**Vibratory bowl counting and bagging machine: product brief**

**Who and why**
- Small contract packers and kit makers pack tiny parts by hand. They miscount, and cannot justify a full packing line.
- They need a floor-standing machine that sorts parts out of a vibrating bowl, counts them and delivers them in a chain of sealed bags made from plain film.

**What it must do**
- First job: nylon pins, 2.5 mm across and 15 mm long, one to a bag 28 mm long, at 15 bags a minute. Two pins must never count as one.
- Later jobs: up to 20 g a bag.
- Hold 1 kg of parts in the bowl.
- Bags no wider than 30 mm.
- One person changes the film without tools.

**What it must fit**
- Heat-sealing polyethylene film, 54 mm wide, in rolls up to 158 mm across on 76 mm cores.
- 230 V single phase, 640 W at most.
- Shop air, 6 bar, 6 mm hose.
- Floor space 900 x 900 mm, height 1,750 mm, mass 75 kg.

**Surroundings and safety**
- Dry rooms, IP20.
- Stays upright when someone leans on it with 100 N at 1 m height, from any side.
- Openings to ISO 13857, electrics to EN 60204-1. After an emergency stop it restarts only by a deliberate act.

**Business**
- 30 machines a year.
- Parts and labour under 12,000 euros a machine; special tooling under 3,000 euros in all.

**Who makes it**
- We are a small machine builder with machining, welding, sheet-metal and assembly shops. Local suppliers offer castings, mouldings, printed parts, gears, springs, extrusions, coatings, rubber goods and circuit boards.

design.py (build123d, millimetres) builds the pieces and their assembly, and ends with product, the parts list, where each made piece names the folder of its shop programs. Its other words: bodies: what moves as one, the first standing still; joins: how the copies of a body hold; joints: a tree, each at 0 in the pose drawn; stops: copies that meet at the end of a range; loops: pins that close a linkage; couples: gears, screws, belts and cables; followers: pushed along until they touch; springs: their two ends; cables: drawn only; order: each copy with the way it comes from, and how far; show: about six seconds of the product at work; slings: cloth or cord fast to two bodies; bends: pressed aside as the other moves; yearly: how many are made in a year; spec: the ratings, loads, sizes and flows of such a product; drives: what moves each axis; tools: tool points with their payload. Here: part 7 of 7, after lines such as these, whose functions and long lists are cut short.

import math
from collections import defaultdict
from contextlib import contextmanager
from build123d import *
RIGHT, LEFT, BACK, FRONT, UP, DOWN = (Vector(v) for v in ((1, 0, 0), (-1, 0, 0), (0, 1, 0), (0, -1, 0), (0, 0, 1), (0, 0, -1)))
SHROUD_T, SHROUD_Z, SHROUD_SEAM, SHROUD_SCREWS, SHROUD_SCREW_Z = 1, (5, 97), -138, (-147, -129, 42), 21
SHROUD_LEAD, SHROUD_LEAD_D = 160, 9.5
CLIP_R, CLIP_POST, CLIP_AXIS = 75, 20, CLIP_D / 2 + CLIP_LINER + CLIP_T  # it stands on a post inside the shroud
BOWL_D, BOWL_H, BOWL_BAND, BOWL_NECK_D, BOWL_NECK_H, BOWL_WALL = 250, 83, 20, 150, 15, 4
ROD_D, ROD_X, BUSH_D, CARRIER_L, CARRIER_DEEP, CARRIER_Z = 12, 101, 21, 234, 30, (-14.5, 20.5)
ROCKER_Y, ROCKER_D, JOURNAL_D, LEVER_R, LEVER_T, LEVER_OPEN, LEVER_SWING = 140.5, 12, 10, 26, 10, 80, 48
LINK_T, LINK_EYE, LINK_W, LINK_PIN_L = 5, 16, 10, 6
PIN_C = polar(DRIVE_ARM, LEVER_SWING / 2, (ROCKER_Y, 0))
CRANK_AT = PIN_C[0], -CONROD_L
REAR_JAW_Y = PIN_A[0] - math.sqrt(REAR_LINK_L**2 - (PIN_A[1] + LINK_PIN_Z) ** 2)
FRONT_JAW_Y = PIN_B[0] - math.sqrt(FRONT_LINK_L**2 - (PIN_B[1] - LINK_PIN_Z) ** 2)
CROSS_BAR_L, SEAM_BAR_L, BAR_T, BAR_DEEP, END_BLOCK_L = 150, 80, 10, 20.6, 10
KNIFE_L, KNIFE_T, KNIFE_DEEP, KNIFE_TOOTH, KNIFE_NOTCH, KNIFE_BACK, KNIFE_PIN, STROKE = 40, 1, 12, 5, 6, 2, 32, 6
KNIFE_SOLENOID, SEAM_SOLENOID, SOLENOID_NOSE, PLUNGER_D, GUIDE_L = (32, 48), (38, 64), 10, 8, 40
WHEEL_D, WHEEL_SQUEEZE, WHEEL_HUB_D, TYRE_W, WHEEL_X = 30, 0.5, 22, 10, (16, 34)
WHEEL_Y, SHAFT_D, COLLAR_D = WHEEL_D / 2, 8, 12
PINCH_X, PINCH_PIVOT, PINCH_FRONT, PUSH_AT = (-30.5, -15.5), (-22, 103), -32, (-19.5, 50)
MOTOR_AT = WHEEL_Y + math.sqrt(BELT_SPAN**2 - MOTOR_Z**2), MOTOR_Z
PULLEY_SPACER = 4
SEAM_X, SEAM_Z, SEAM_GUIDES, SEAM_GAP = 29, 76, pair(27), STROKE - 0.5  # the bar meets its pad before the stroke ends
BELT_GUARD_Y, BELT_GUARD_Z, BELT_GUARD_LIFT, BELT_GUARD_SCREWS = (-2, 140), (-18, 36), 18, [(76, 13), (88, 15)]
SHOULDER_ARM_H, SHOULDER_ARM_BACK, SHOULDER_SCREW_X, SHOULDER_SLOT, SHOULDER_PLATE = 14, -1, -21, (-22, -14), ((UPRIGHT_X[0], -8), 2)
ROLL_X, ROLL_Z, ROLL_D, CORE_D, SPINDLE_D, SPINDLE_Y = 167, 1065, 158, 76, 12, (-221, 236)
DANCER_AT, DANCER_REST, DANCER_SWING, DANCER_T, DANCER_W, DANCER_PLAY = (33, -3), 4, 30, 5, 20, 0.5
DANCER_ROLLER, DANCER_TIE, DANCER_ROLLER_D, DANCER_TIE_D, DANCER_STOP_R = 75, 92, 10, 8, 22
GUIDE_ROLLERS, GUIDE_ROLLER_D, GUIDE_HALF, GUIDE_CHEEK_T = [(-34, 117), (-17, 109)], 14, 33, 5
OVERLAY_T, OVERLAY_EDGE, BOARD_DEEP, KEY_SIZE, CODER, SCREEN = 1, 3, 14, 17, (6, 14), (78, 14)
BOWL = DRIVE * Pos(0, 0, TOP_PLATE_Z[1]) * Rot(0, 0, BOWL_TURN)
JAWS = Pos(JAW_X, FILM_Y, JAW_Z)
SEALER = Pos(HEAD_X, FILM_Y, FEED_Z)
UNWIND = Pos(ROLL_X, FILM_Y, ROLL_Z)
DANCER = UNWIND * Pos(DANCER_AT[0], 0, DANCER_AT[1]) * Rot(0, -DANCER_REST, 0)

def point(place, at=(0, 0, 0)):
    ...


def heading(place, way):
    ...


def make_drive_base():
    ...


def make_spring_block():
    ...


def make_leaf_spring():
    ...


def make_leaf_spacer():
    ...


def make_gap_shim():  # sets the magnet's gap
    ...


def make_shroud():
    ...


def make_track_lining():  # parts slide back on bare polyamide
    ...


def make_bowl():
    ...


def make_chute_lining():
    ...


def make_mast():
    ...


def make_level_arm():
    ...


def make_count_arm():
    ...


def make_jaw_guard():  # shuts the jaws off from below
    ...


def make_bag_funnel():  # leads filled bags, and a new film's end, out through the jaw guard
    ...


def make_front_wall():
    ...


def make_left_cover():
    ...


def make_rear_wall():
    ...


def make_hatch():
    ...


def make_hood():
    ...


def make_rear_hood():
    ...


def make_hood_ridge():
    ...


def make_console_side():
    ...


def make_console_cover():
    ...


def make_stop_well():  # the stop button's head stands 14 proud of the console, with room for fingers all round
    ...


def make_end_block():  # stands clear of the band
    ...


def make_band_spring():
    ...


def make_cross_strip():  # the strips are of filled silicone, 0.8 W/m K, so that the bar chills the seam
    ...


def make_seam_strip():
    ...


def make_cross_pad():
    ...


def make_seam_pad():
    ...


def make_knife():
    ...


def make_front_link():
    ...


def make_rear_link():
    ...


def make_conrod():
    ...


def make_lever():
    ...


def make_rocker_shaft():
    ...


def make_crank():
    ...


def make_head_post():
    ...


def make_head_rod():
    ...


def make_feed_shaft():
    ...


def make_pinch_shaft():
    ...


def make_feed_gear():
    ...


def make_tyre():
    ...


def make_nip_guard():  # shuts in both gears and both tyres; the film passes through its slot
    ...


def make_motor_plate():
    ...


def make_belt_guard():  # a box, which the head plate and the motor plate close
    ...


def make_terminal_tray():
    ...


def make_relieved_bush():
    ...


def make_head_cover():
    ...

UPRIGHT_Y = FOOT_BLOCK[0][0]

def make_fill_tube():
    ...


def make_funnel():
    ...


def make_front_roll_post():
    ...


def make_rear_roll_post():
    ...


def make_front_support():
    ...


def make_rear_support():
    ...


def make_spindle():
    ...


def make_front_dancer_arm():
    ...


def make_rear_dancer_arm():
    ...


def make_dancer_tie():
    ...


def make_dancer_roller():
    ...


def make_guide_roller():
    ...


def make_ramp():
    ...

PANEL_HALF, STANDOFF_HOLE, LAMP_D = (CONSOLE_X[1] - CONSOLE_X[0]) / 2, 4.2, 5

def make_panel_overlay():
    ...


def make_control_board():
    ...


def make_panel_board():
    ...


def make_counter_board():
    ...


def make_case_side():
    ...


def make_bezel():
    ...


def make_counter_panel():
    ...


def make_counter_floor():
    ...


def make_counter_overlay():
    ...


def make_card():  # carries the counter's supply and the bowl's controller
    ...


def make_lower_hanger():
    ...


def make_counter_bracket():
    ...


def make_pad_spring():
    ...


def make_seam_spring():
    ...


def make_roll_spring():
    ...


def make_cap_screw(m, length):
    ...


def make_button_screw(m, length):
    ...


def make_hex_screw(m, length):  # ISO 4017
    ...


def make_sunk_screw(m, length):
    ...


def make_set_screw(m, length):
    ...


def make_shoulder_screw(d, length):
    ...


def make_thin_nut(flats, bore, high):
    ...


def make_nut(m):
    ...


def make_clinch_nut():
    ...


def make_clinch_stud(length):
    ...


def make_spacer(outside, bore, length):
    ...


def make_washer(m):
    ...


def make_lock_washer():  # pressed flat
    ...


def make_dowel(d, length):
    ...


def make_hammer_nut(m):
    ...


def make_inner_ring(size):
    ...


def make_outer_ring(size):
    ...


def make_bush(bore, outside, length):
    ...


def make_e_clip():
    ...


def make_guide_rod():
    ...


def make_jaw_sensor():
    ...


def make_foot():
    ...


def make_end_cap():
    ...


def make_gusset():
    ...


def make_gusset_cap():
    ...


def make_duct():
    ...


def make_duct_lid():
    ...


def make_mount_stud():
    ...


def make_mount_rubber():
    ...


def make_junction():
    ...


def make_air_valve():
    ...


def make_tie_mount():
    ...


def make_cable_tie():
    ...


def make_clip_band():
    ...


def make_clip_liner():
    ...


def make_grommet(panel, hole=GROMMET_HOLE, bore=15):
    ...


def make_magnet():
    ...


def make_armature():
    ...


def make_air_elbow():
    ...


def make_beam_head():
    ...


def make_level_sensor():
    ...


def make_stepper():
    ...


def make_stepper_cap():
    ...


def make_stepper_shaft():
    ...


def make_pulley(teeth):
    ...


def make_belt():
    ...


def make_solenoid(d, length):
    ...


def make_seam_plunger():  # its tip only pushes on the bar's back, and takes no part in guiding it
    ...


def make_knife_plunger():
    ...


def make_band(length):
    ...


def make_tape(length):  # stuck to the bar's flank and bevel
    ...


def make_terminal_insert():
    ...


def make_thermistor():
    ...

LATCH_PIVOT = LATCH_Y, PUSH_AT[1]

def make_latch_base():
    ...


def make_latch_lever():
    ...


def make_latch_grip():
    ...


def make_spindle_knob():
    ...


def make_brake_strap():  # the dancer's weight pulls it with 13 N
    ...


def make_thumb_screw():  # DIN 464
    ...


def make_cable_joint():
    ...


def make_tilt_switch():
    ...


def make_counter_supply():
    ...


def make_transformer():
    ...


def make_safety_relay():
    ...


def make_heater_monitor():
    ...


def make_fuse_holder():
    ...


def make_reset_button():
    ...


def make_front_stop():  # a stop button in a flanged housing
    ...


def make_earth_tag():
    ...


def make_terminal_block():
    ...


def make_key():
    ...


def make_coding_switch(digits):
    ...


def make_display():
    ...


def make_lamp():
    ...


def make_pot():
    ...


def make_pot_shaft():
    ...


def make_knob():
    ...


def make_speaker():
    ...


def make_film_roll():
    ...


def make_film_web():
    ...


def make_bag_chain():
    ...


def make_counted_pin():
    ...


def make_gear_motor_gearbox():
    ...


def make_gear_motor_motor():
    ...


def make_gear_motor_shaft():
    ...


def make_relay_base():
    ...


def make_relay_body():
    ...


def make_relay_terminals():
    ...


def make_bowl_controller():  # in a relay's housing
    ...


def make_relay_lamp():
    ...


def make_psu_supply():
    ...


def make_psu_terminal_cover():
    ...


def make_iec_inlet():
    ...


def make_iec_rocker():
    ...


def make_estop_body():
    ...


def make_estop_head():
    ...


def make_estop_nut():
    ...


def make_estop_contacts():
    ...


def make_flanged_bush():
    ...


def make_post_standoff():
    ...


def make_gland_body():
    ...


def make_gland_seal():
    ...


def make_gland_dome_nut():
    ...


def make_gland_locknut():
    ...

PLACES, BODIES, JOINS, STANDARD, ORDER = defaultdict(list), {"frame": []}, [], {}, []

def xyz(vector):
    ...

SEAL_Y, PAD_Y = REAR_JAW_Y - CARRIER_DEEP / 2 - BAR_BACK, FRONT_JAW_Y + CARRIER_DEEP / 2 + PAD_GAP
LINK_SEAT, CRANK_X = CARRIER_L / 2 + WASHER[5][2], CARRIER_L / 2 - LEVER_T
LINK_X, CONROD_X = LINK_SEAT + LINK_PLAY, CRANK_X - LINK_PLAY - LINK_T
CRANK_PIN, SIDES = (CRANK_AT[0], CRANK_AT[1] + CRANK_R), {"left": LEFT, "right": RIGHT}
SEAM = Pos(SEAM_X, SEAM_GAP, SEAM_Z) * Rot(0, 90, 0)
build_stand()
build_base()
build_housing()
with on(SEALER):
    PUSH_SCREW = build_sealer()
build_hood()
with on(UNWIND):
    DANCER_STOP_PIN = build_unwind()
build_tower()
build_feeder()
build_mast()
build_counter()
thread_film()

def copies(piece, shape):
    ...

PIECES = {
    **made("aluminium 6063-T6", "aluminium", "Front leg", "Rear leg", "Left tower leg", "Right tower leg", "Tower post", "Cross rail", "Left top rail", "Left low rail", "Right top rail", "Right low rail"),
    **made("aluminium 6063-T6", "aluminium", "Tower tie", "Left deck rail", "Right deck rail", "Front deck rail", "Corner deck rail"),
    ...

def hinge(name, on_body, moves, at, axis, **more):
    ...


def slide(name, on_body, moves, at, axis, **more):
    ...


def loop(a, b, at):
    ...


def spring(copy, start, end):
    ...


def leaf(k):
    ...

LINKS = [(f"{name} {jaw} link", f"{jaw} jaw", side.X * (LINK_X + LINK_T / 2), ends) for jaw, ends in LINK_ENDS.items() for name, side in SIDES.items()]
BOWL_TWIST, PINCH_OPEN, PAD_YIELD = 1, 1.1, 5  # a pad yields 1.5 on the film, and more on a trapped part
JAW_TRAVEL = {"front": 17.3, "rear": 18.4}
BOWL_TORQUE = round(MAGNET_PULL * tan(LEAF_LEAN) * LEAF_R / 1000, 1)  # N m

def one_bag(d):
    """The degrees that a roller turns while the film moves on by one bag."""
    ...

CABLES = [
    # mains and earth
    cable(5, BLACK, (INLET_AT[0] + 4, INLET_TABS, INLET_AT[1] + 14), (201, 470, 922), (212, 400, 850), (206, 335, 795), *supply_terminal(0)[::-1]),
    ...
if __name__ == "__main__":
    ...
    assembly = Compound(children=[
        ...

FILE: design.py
        *copies("Lower hanger", make_lower_hanger()),  # Lower hanger
        *copies("Counter bracket", make_counter_bracket()),  # Counter bracket
        *copies("Head post", make_head_post()),  # Head post
        *copies("Front roll post", make_front_roll_post()),  # Front roll post
        *copies("Rear roll post", make_rear_roll_post()),  # Rear roll post
        *copies("Front support", make_front_support()),  # Front support
        *copies("Rear support", make_rear_support()),  # Rear support
        *copies("Front dancer arm", make_front_dancer_arm()),  # Front dancer arm
        *copies("Rear dancer arm", make_rear_dancer_arm()),  # Rear dancer arm
        *copies("Motor plate", make_motor_plate()),  # Motor plate
        *copies("Ramp", make_ramp()),  # Ramp
        *copies("Counter panel", make_counter_panel()),  # Counter panel
        *copies("Counter floor", make_counter_floor()),  # Counter floor
        *copies("Card", make_card()),  # Card
        *copies("Case side", make_case_side()),  # Case side
        *copies("Front wall", make_front_wall()),  # Front wall
        *copies("Left cover", make_left_cover()),  # Left cover
        *copies("Rear wall", make_rear_wall()),  # Rear wall
        *copies("Hood", make_hood()),  # Hood
        *copies("Hood ridge", make_hood_ridge()),  # Hood ridge
        *copies("Console side", make_console_side()),  # Console side
        *copies("Console cover", make_console_cover()),  # Console cover
        *copies("Head cover", make_head_cover()),  # Head cover
        *copies("Jaw guard", make_jaw_guard()),  # Jaw guard
        *copies("Belt guard", make_belt_guard()),  # Belt guard
        *copies("Nip guard", make_nip_guard()),  # Nip guard
        *copies("Bag funnel", make_bag_funnel()),  # Bag funnel
        *copies("Shroud", make_shroud()),  # Shroud
        *copies("Terminal tray", make_terminal_tray()),  # Terminal tray
        *copies("Leaf spacer", make_leaf_spacer()),  # Leaf spacer
        *copies("Gap shim", make_gap_shim()),  # Gap shim
        *copies("Drive base", make_drive_base()),  # Drive base
        *copies("Spring block", make_spring_block()),  # Spring block
        *copies("Front link", make_front_link()),  # Front link
        *copies("Rear link", make_rear_link()),  # Rear link
        *copies("Conrod", make_conrod()),  # Conrod
        *copies("Lever", make_lever()),  # Lever
        *copies("Rocker shaft", make_rocker_shaft()),  # Rocker shaft
        *copies("Crank", make_crank()),  # Crank
        *copies("Feed shaft", make_feed_shaft()),  # Feed shaft
        *copies("Pinch shaft", make_pinch_shaft()),  # Pinch shaft
        *copies("Head rod", make_head_rod()),  # Head rod
        *copies("Spindle", make_spindle()),  # Spindle
        *copies("Dancer tie", make_dancer_tie()),  # Dancer tie
        *copies("Dancer roller", make_dancer_roller()),  # Dancer roller
        *copies("Guide roller", make_guide_roller()),  # Guide roller
        *copies("Mast", make_mast()),  # Mast
        *copies("Level arm", make_level_arm()),  # Level arm
        *copies("Count arm", make_count_arm()),  # Count arm
        *copies("Fill tube", make_fill_tube()),  # Fill tube
        *copies("Funnel", make_funnel()),  # Funnel
        *copies("Leaf spring", make_leaf_spring()),  # Leaf spring
        *copies("Pad spring", make_pad_spring()),  # Pad spring
        *copies("Seam spring", make_seam_spring()),  # Seam spring
        *copies("Roll spring", make_roll_spring()),  # Roll spring
        *copies("Relieved bush", make_relieved_bush()),  # Relieved bush
        *copies("Knife", make_knife()),  # Knife
        *copies("Feed gear", make_feed_gear()),  # Feed gear
        *copies("End block", make_end_block()),  # End block
        *copies("Cross strip", make_cross_strip()),  # Cross strip
        *copies("Seam strip", make_seam_strip()),  # Seam strip
        *copies("Cross pad", make_cross_pad()),  # Cross pad
        *copies("Seam pad", make_seam_pad()),  # Seam pad
        *copies("Tyre", make_tyre()),  # Tyre
        *copies("Bowl", make_bowl()),  # Bowl
        *copies("Bezel", make_bezel()),  # Bezel
        *copies("Panel overlay", make_panel_overlay()),  # Panel overlay
        *copies("Counter overlay", make_counter_overlay()),  # Counter overlay
        *copies("Control board", make_control_board()),  # Control board
        *copies("Panel board", make_panel_board()),  # Panel board
        *copies("Counter board", make_counter_board()),  # Counter board
        *copies("Cap screw M8x40", make_cap_screw(8, 40)),  # Cap screw M8x40
        *copies("Button screw M6x12", make_button_screw(6, 12)),  # Button screw M6x12
        *copies("Cap screw M5x16", make_cap_screw(5, 16)),  # Cap screw M5x16
        *copies("Sunk screw M5x16", make_sunk_screw(5, 16)),  # Sunk screw M5x16
        *copies("Button screw M3x8", make_button_screw(3, 8)),  # Button screw M3x8
        *copies("Washer M6", make_washer(6)),  # Washer M6
        *copies("Cap screw M6x55", make_cap_screw(6, 55)),  # Cap screw M6x55
        *copies("Button screw M4x8", make_button_screw(4, 8)),  # Button screw M4x8
        *copies("Button screw M4x6", make_button_screw(4, 6)),  # Button screw M4x6
        *copies("Button screw M3x6", make_button_screw(3, 6)),  # Button screw M3x6
        *copies("Button screw M6x14", make_button_screw(6, 14)),  # Button screw M6x14
        *copies("Set screw M5x8", make_set_screw(5, 8)),  # Set screw M5x8
        *copies("Cap screw M4x40", make_cap_screw(4, 40)),  # Cap screw M4x40
        *copies("Dowel 4x24", make_dowel(4, 24)),  # Dowel 4x24
        *copies("Button screw M5x20", make_button_screw(5, 20)),  # Button screw M5x20
        *copies("Set screw M5x12", make_set_screw(5, 12)),  # Set screw M5x12
        *copies("Thin nut M8x1", make_thin_nut(13, 8, 4)),  # Thin nut M8x1
        *copies("Cap screw M5x60", make_cap_screw(5, 60)),  # Cap screw M5x60
        *copies("Cap screw M5x20", make_cap_screw(5, 20)),  # Cap screw M5x20
        *copies("Sunk screw M3x10", make_sunk_screw(3, 10)),  # Sunk screw M3x10
        *copies("Nut M3", make_nut(3)),  # Nut M3
        *copies("Nut M4", make_nut(4)),  # Nut M4
        *copies("Button screw M3x5", make_button_screw(3, 5)),  # Button screw M3x5
        *copies("Standoff M3x14", make_spacer(STANDOFF_HOLE, 3, BOARD_DEEP)),  # Standoff M3x14
        *copies("Cap screw M6x16", make_cap_screw(6, 16)),  # Cap screw M6x16
        *copies("Bearing 608 outer ring", make_outer_ring(608)),  # Bearing 608 outer ring
        *copies("Bearing 608 inner ring", make_inner_ring(608)),  # Bearing 608 inner ring
        *copies("Set screw M4x6", make_set_screw(4, 6)),  # Set screw M4x6
        *copies("Set screw M4x4", make_set_screw(4, 4)),  # Set screw M4x4
        *copies("E-clip 6", make_e_clip()),  # E-clip 6
        *copies("Cap screw M4x30", make_cap_screw(4, 30)),  # Cap screw M4x30
        *copies("Cap screw M5x10", make_cap_screw(5, 10)),  # Cap screw M5x10
        *copies("Washer M5", make_washer(5)),  # Washer M5
        *copies("Button screw M4x25", make_button_screw(4, 25)),  # Button screw M4x25
        *copies("Black cap screw M3x6", make_cap_screw(3, 6)),  # Black cap screw M3x6
        *copies("Black cap screw M4x8", make_cap_screw(4, 8)),  # Black cap screw M4x8
        *copies("Black cap screw M4x10", make_cap_screw(4, 10)),  # Black cap screw M4x10
        *copies("Cap screw M5x25", make_cap_screw(5, 25)),  # Cap screw M5x25
        *copies("Cap screw M5x40", make_cap_screw(5, 40)),  # Cap screw M5x40
        *copies("Cap screw M4x12", make_cap_screw(4, 12)),  # Cap screw M4x12
        *copies("Washer M4", make_washer(4)),  # Washer M4
        *copies("Lock washer M4", make_lock_washer()),  # Lock washer M4
        *copies("Button screw M4x12", make_button_screw(4, 12)),  # Button screw M4x12
        *copies("Set screw M5x6", make_set_screw(5, 6)),  # Set screw M5x6
        *copies("Cap screw M5x30", make_cap_screw(5, 30)),  # Cap screw M5x30
        *copies("Hex screw M3x6", make_hex_screw(3, 6)),  # Hex screw M3x6
        *copies("Button screw M3x10", make_button_screw(3, 10)),  # Button screw M3x10
        *copies("Sunk screw M4x12", make_sunk_screw(4, 12)),  # Sunk screw M4x12
        *copies("Bearing 6801 outer ring", make_outer_ring(6801)),  # Bearing 6801 outer ring
        *copies("Bearing 6801 inner ring", make_inner_ring(6801)),  # Bearing 6801 inner ring
        *copies("Button screw M5x16", make_button_screw(5, 16)),  # Button screw M5x16
        *copies("Bearing 625 outer ring", make_outer_ring(625)),  # Bearing 625 outer ring
        *copies("Bearing 625 inner ring", make_inner_ring(625)),  # Bearing 625 inner ring
        *copies("Button screw M4x16", make_button_screw(4, 16)),  # Button screw M4x16
        *copies("Cap screw M3x12", make_cap_screw(3, 12)),  # Cap screw M3x12
        *copies("Button screw M4x20", make_button_screw(4, 20)),  # Button screw M4x20
        *copies("Cap screw M4x25", make_cap_screw(4, 25)),  # Cap screw M4x25
        *copies("Button screw M5x12", make_button_screw(5, 12)),  # Button screw M5x12
        *copies("Cap screw M6x20", make_cap_screw(6, 20)),  # Cap screw M6x20
        *copies("Button screw M4x14", make_button_screw(4, 14)),  # Button screw M4x14
        *copies("Sunk screw M5x20", make_sunk_screw(5, 20)),  # Sunk screw M5x20
        *copies("Dowel 2x12", make_dowel(2, 12)),  # Dowel 2x12
        *copies("Dowel 6x12", make_dowel(6, 12)),  # Dowel 6x12
        *copies("Dowel 6x24", make_dowel(6, 24)),  # Dowel 6x24
        *copies("Button screw M5x10", make_button_screw(5, 10)),  # Button screw M5x10
        *copies("Nut M6", make_nut(6)),  # Nut M6
        *copies("Cap screw M8x35", make_cap_screw(8, 35)),  # Cap screw M8x35
        *copies("Black cap screw M4x30", make_cap_screw(4, 30)),  # Black cap screw M4x30
        *copies("Cap screw M6x35", make_cap_screw(6, 35)),  # Cap screw M6x35
        *copies("Button screw M3x12", make_button_screw(3, 12)),  # Button screw M3x12
        *copies("Sunk screw M4x20", make_sunk_screw(4, 20)),  # Sunk screw M4x20
        *copies("Sunk screw M6x16", make_sunk_screw(6, 16)),  # Sunk screw M6x16
        *copies("Button screw M4x10", make_button_screw(4, 10)),  # Button screw M4x10
        *copies("Button screw M3x4", make_button_screw(3, 4)),  # Button screw M3x4
        *copies("Sunk screw M4x16", make_sunk_screw(4, 16)),  # Sunk screw M4x16
        *copies("Hammer nut M4", make_hammer_nut(4)),  # Hammer nut M4
        *copies("Hammer nut M6", make_hammer_nut(6)),  # Hammer nut M6
        *copies("Shoulder screw 6x6", make_shoulder_screw(6, LINK_PIN_L)),  # Shoulder screw 6x6
        *copies("Shoulder screw 8x6", make_shoulder_screw(8, 6)),  # Shoulder screw 8x6
        *copies("Shoulder screw 8x16", make_shoulder_screw(8, 16)),  # Shoulder screw 8x16
        *copies("Shoulder screw 8x40", make_shoulder_screw(8, 40)),  # Shoulder screw 8x40
        *copies("Bush 6x10x5", make_bush(6, 10, LINK_T)),  # Bush 6x10x5
        *copies("Bush 8x12x12", make_bush(8, 12, 12)),  # Bush 8x12x12
        *copies("Bush 8x12x16", make_bush(8, 12, 16)),  # Bush 8x12x16
        *copies("Bush 8x12x20", make_bush(8, 12, 20)),  # Bush 8x12x20
        *copies("Grommet 1.5", make_grommet(1.5)),  # Grommet 1.5
        *copies("Grommet 2", make_grommet(2)),  # Grommet 2
        *copies("Grommet 4", make_grommet(4)),  # Grommet 4
        *copies("Lead grommet", make_grommet(SHROUD_T, SHROUD_LEAD_D, 5.5)),  # Lead grommet
        *copies("Upper cross band", make_band(CROSS_BAR_L)),  # Upper cross band
        *copies("Lower cross band", make_band(CROSS_BAR_L)),  # Lower cross band
        *copies("Seam band", make_band(SEAM_BAR_L)),  # Seam band
        *copies("Cross tape", make_tape(CROSS_BAR_L)),  # Cross tape
        *copies("Seam tape", make_tape(SEAM_BAR_L)),  # Seam tape
        *copies("Flanged bush", make_flanged_bush()),  # Flanged bush
        *copies("Ball bush", make_bush(ROD_D, BUSH_D, CARRIER_DEEP)),  # Ball bush
        *copies("Guide rod", make_guide_rod()),  # Guide rod
        *copies("Spacer 8x12x4", make_spacer(12, 8.1, PULLEY_SPACER)),  # Spacer 8x12x4
        *copies("Spacer 5x10x7", make_spacer(10, 5.3, UPRIGHT_Y - SHOULDER_ARM_BACK)),  # Spacer 5x10x7
        *copies("Spacer 5x10x20", make_spacer(10, 5.3, CLIP_POST)),  # Spacer 5x10x20
        *copies("Spacer 4x8x18", make_spacer(8, 4.3, BELT_GUARD_LIFT)),  # Spacer 4x8x18
        *copies("Gland body", make_gland_body()),  # Gland body
        *copies("Gland seal", make_gland_seal()),  # Gland seal
        *copies("Gland dome nut", make_gland_dome_nut()),  # Gland dome nut
        *copies("Gland locknut", make_gland_locknut()),  # Gland locknut
        *copies("Board post", make_post_standoff()),  # Board post
        *copies("Levelling foot", make_foot()),  # Levelling foot
        *copies("End cap", make_end_cap()),  # End cap
        *copies("Gusset", make_gusset()),  # Gusset
        *copies("Gusset cap", make_gusset_cap()),  # Gusset cap
        *copies("Duct", make_duct()),  # Duct
        *copies("Duct lid", make_duct_lid()),  # Duct lid
        *copies("Tie mount", make_tie_mount()),  # Tie mount
        *copies("Cable tie", make_cable_tie()),  # Cable tie
        *copies("Mount stud", make_mount_stud()),  # Mount stud
        *copies("Mount rubber", make_mount_rubber()),  # Mount rubber
        *copies("Lead clip", make_clip_band()),  # Lead clip
        *copies("Lead clip liner", make_clip_liner()),  # Lead clip liner
        *copies("Magnet", make_magnet()),  # Magnet
        *copies("Armature", make_armature()),  # Armature
        *copies("Air elbow", make_air_elbow()),  # Air elbow
        *copies("Air valve", make_air_valve()),  # Air valve
        *copies("Deck connector", make_junction()),  # Deck connector
        *copies("Beam head", make_beam_head()),  # Beam head
        *copies("Level sensor", make_level_sensor()),  # Level sensor
        *copies("Home sensor", make_jaw_sensor()),  # Home sensor
        *copies("Shut sensor", make_jaw_sensor()),  # Shut sensor
        *copies("Tilt switch", make_tilt_switch()),  # Tilt switch
        *copies("Cable joint", make_cable_joint()),  # Cable joint
        *copies("Jaw gearbox", make_gear_motor_gearbox()),  # Jaw gearbox
        *copies("Jaw motor", make_gear_motor_motor()),  # Jaw motor
        *copies("Jaw gearbox shaft", make_gear_motor_shaft()),  # Jaw gearbox shaft
        *copies("Stepper", make_stepper()),  # Stepper
        *copies("Stepper cap", make_stepper_cap()),  # Stepper cap
        *copies("Stepper shaft", make_stepper_shaft()),  # Stepper shaft
        *copies("Pulley 40", make_pulley(40)),  # Pulley 40
        *copies("Pulley 20", make_pulley(20)),  # Pulley 20
        *copies("Feed belt", make_belt()),  # Feed belt
        *copies("Seam solenoid", make_solenoid(*SEAM_SOLENOID)),  # Seam solenoid
        *copies("Seam plunger", make_seam_plunger()),  # Seam plunger
        *copies("Knife solenoid", make_solenoid(*KNIFE_SOLENOID)),  # Knife solenoid
        *copies("Knife plunger", make_knife_plunger()),  # Knife plunger
        *copies("Latch base", make_latch_base()),  # Latch base
        *copies("Latch lever", make_latch_lever()),  # Latch lever
        *copies("Latch grip", make_latch_grip()),  # Latch grip
        *copies("Spindle knob", make_spindle_knob()),  # Spindle knob
        *copies("Brake strap", make_brake_strap()),  # Brake strap
        *copies("Power supply", make_psu_supply()),  # Power supply
        *copies("Power supply cover", make_psu_terminal_cover()),  # Power supply cover
        *copies("Counter supply", make_counter_supply()),  # Counter supply
        *copies("Transformer", make_transformer()),  # Transformer
        *copies("Relay base", make_relay_base()),  # Relay base
        *copies("Relay body", make_relay_body()),  # Relay body
        *copies("Relay terminals", make_relay_terminals()),  # Relay terminals
        *copies("Relay lamp", make_relay_lamp()),  # Relay lamp
        *copies("Bowl controller", make_bowl_controller()),  # Bowl controller
        *copies("Safety relay", make_safety_relay()),  # Safety relay
        *copies("Earth tag", make_earth_tag()),  # Earth tag
        *copies("Mains inlet", make_iec_inlet()),  # Mains inlet
        *copies("Mains switch", make_iec_rocker()),  # Mains switch
        *copies("Stop button", make_estop_body()),  # Stop button
        *copies("Stop button head", make_estop_head()),  # Stop button head
        *copies("Stop button nut", make_estop_nut()),  # Stop button nut
        *copies("Stop button contacts", make_estop_contacts()),  # Stop button contacts
        *copies("Front stop", make_front_stop()),  # Front stop
        *copies("Front stop head", make_estop_head()),  # Front stop head
        *copies("Terminal block", make_terminal_block()),  # Terminal block
        *copies("Key", make_key()),  # Key
        *copies("Coding switch 1", make_coding_switch(1)),  # Coding switch 1
        *copies("Coding switch 3", make_coding_switch(3)),  # Coding switch 3
        *copies("Display", make_display()),  # Display
        *copies("Lamp", make_lamp()),  # Lamp
        *copies("Pot", make_pot()),  # Pot
        *copies("Pot shaft", make_pot_shaft()),  # Pot shaft

        *copies("Pot nut", make_thin_nut(10, 7, 2)),  # Pot nut
        *copies("Rear hood", make_rear_hood()),  # Rear hood
        *copies("Hatch", make_hatch()),  # Hatch
        *copies("Band spring", make_band_spring()),  # Band spring
        *copies("Stop well", make_stop_well()),  # Stop well
        *copies("Track lining", make_track_lining()),  # Track lining
        *copies("Chute lining", make_chute_lining()),  # Chute lining
        *copies("Terminal insert", make_terminal_insert()),  # Terminal insert
        *copies("Thermistor", make_thermistor()),  # Thermistor
        *copies("Heater monitor", make_heater_monitor()),  # Heater monitor
        *copies("Fuse holder", make_fuse_holder()),  # Fuse holder
        *copies("Fuse holder nut", make_thin_nut(15, 12, 4)),  # Fuse holder nut
        *copies("Reset button", make_reset_button()),  # Reset button
        *copies("Reset button nut", make_thin_nut(10, 7, 2)),  # Reset button nut
        *copies("Thumb screw", make_thumb_screw()),  # Thumb screw
        *copies("Clinch nut M4", make_clinch_nut()),  # Clinch nut M4
        *copies("Clinch stud M3x30", make_clinch_stud(30)),  # Clinch stud M3x30
        *copies("Knob", make_knob()),  # Knob
        *copies("Speaker", make_speaker()),  # Speaker
        *copies("Film roll", make_film_roll()),  # Film roll
        *copies("Film web", make_film_web()),  # Film web
        *copies("Bag chain", make_bag_chain()),  # Bag chain
        *copies("Counted pin", make_counted_pin()),  # Counted pin
    ])

product = {
    "name": "Vibratory bowl counting and bagging machine",
    "yearly": 30,
    "pieces": PIECES,
    "bodies": BODIES,
    "joins": JOINS,
    "joints": [
        hinge("bowl", "frame", "bowl", BOWL.position, UP, range=[-BOWL_TWIST, BOWL_TWIST]),  # no bearing: the leaves carry it, and it sinks 0.44 mm a degree as it twists
        hinge("roll", "frame", "roll", UNWIND.position, BACK),
        hinge("dancer", "frame", "dancer", DANCER.position, FRONT, range=[0, DANCER_SWING], holds_by="load"),
        hinge("dancer roller", "dancer", "dancer roller", point(DANCER, (DANCER_ROLLER, 0, 0)), FRONT),
        *[hinge(f"guide roller {k}", "frame", f"guide roller {k}", point(UNWIND, (x, 0, z)), FRONT) for k, (x, z) in enumerate(GUIDE_ROLLERS, 1)],
        *[slide(name, "frame", body, (SEALER * SEAM).position, FRONT, range=[0, STROKE]) for name, body in (("seam sealer", "seam plunger"), ("seam bar", "seam bar"))],
        hinge("film feed", "frame", "feed wheel", point(SEALER, (0, WHEEL_Y, 0)), RIGHT),
        hinge("stepper rotor", "frame", "stepper rotor", point(SEALER, (0, *MOTOR_AT)), RIGHT),
        hinge("latch", "frame", "latch", point(SEALER, (0, *LATCH_PIVOT)), RIGHT, range=[0, 90], holds_by=["Latch lever-1", PUSH_SCREW]),
        hinge("pinch arm", "frame", "pinch arm", point(SEALER, (0, *PINCH_PIVOT)), LEFT, range=[0, PINCH_OPEN], after={"latch": 90}, holds_by=["Latch lever-1", PUSH_SCREW]),
        hinge("pinch wheel", "pinch arm", "pinch wheel", point(SEALER, (0, -WHEEL_Y, 0)), RIGHT),
        hinge("jaw crank", "frame", "crank", point(JAWS, (CRANK_X, *CRANK_AT)), RIGHT),
        hinge("conrod", "crank", "conrod", point(JAWS, (CONROD_X, *CRANK_PIN)), RIGHT),
        hinge("rocker", "frame", "rocker", point(JAWS, (0, ROCKER_Y, 0)), LEFT),
        *[hinge(body, "rocker", body, point(JAWS, (x, *ends[0])), RIGHT) for body, _, x, ends in LINKS],
        slide("front jaw", "frame", "front jaw", point(JAWS, (0, FRONT_JAW_Y, 0)), BACK, range=[0, JAW_TRAVEL["front"]]),
        slide("rear jaw", "frame", "rear jaw", point(JAWS, (0, REAR_JAW_Y, 0)), FRONT, range=[0, JAW_TRAVEL["rear"]]),
        slide("pad", "front jaw", "pad", point(JAWS, (0, PAD_Y, 0)), FRONT, range=[0, PAD_YIELD]),
        slide("knife", "rear jaw", "knife", point(JAWS, (0, SEAL_Y, 0)), FRONT, range=[0, STROKE]),
        *[hinge(f"knob {k}", "frame", f"knob {k}", place.position, heading(place, DOWN), range=[-150, 150], holds_by=[f"Pot shaft-{k}", f"Pot-{k}"]) for k, place in enumerate(PLACES["Pot"], 1)],
    ],
    "stops": [
        {"joint": "dancer", "at": DANCER_SWING, "between": ["Rear dancer arm-1", DANCER_STOP_PIN]},  # at 0 the brake strap holds it
        *[{"joint": joint, "at": at, "between": [f"{name} plunger-1", f"{name} solenoid-1"]} for joint, name in (("seam sealer", "Seam"), ("knife", "Knife")) for at in (0, STROKE)],
    ],
    "loops": [loop("conrod", "rocker", (CONROD_X, *PIN_C)), *[loop(body, jaw, (x, *ends[1])) for body, jaw, x, ends in LINKS]],
    "couples": [
        {"follows": "stepper rotor", "drive": "film feed", "between": ["Pulley 20-1", "Pulley 40-1"], "belt": "Feed belt-1"},
        {"follows": "pinch wheel", "drive": "film feed", "ratio": -1, "between": ["Feed gear-2", "Feed gear-1"]},
    ],
    "followers": [{"joint": "pad", "between": ["Cross pad-1", "Cross tape-2"], "toward": -1}, {"joint": "seam bar", "between": ["Seam bar-1", "Seam plunger-1"], "toward": -1}],
    "springs": [*map(leaf, range(1, 7)), *[spring(f"Pad spring-{k}", "front jaw", "pad") for k in (1, 2)], *[spring(f"Seam spring-{k}", "frame", "seam bar") for k in (1, 2)], spring("Roll spring-1", "roll", "roll")],
    "slings": [["Brake strap-1", "frame", "dancer"]],
    "bends": [["Brake strap-1", "Dancer roller-1"], ["Film web-1", "Dancer roller-1"]],  # the strap goes slack as the dancer lifts, and lies on the roller
    "drives": [
        # Bent flat, on edge and in torsion the six leaves give 1340 N m/rad; bowl and base swing against each other at 55 Hz, and the 50 Hz pull turns the bowl up to 0.49 degrees.
        # At its working 0.45 degrees the track throws the parts with 1.7 g; they climb at 14 to 36 mm/s at a friction of 0.3, and at 42 to 63 mm/s at 0.5.
        {"joint": "bowl", "by": ["Magnet-1", "Armature-1"], "rated": BOWL_TORQUE, "peak": BOWL_TORQUE, "speed": 150},
        {"joint": "film feed", "by": ["Stepper-1", "Stepper shaft-1"], "rated": 1, "peak": 1.8, "speed": 764},
        {"joint": "seam sealer", "by": ["Seam solenoid-1", "Seam plunger-1"], "rated": 50, "peak": 50, "speed": 40},
        {"joint": "jaw crank", "by": ["Jaw gearbox-1", "Jaw gearbox shaft-1"], "rated": 5, "peak": 8, "speed": 360},
        {"joint": "knife", "by": ["Knife solenoid-1", "Knife plunger-1"], "rated": 50, "peak": 50, "speed": 60},
    ],
    # Mains, 230 V 3 A, comes through the inlet's switch and fuse to the power supply, and through the safety relay to the transformer and the counter.
    # 24 V 6.5 A, power supply: the control board's logic ("supply" plug) and, through the safety relay, its drivers ("drive supply").
    # 9 V AC 15 A, transformer: through a T 12.5 A fuse and relay 1 to the two cross bands in series. 5 V AC 15 A: through its own fuse and relay 2 to the seam band.
    # Winding, fuse, relay and leads add 0.07 ohm to each circuit, so that both take 22 A: 71 W a band, 0.6 W/mm2 over the film.
    # The "relays" plug fires each by a line of its own, the cross bands once the shut sensor has stopped the crank; jaws and seam bar stay shut for 2.2 s of a 3.5 s cycle.
    # The bars' thermistors ("cross heat", "seam heat") trim the pulse from 0.75 s cold to 0.55 s at their working 55 C: 10 A r.m.s. at most.
    # With the heat of fusion the plies reach 140 C (119 to 164 C at 10 % less or more mains), and are under 95 C before the bars open.
    # One seam stroke closes 40 mm. A bag over 36 long is fed in equal steps of 36 at most, with a seam stroke after each and the cross jaws only after the last.
    # A count that would swell its bag past the bag funnel's throat drops after the feed, into a bag so long that it piles up under the throat.
    # 24 V 1 A, counter supply: the counter board and the sensors. 5 V 0.5 A: a converter on the control board and one on the counter board.
    # Stepper, run at 1.5 A: DRV8825 module; seam solenoid, 2 A: MOSFET; both by the "head" plug and the head's terminal block.
    # The seam solenoid pulls in at 48 W for 0.15 s, and is then chopped to 1.2 A, its continuous 17 W: 13 W mean, and 42 N on the seam after its springs.
    # Jaw motor, 3.4 A peak: DRV8871 bridge, cooled through vias by ground copper under it, "jaw motor" plug. Knife solenoid, 2 A: MOSFET, "knife" plug. Air valve: MOSFET, "valve" plug.
    # Home sensor, shut sensor, tilt switch (film end) and panel: the plugs "home", "shut", "tilt" and "panel". The counter's "bag full" comes in at "counter".
    # Bowl magnet, 230 V 0.35 A: the bowl controller in the counter, whose knobs set it. Light barrier and level sensor: the "sensors" plug. Both by the deck connector.
    # Shop air, 6 bar, plugs into the back of the valve. Black and grey cables have several cores, and are drawn as one
    # Each stop button has two contacts, one for each channel. Two of the front button's four cores end at the other's contacts, and two run on beside its cable to the safety relay.
    # So the buttons lie in series, and either drops the safety relay, which cuts the drivers, the transformer and the bowl. So does the heater monitor, if a band's current flows for 1 s.
    # Only the reset button closes the safety relay again; the controller reads the drivers' rail, clears its outputs when that falls, and waits for the start key.
    # Earth: inlet, power supply, rear wall, console cover and counter feed each have a screw of their own in the base plate, with a lock washer.
    # Further leads go to hood, terminal tray, counter case and bowl drive; the other covers are bare under their screws.
    "cables": CABLES,
    "tools": [{"on": "Bowl-1", "at": xyz(point(BOWL, (0, 0, BOWL_H / 2))), "payload_kg": 1}],
    "order": ORDER,
    "show": [
        {"move": {"bowl": BOWL_TWIST, "film feed": one_bag(WHEEL_D), "dancer": 10, "roll": 5, "dancer roller": one_bag(2 * DANCER_ROLLER_D), **{f"guide roller {k}": one_bag(GUIDE_ROLLER_D) for k in (1, 2)}}, "seconds": 1.5},
        {"move": {"bowl": -BOWL_TWIST, "dancer": 0, "roll": one_bag(ROLL_D), "seam sealer": SEAM_GAP, "jaw crank": 180}, "seconds": 1.5},
        {"move": {"bowl": BOWL_TWIST, "knife": STROKE}, "seconds": 0.6},
        {"move": {"bowl": -BOWL_TWIST, "knife": 0, "seam sealer": 0}, "seconds": 0.6},
        {"move": {"bowl": 0, "jaw crank": 360}, "seconds": 1.5},
    ],
    "spec": {"size": [780, 805, 1570], "grams": 65000, "volts": 230, "watts": 640, "ip": 20,  # for dry rooms; the mass is an estimate
             "work": [{"drive": "jaw crank", "by": "motor", "out": "rear jaw", "travel": 18, "newtons": 160, "rated": 5000}]},
}
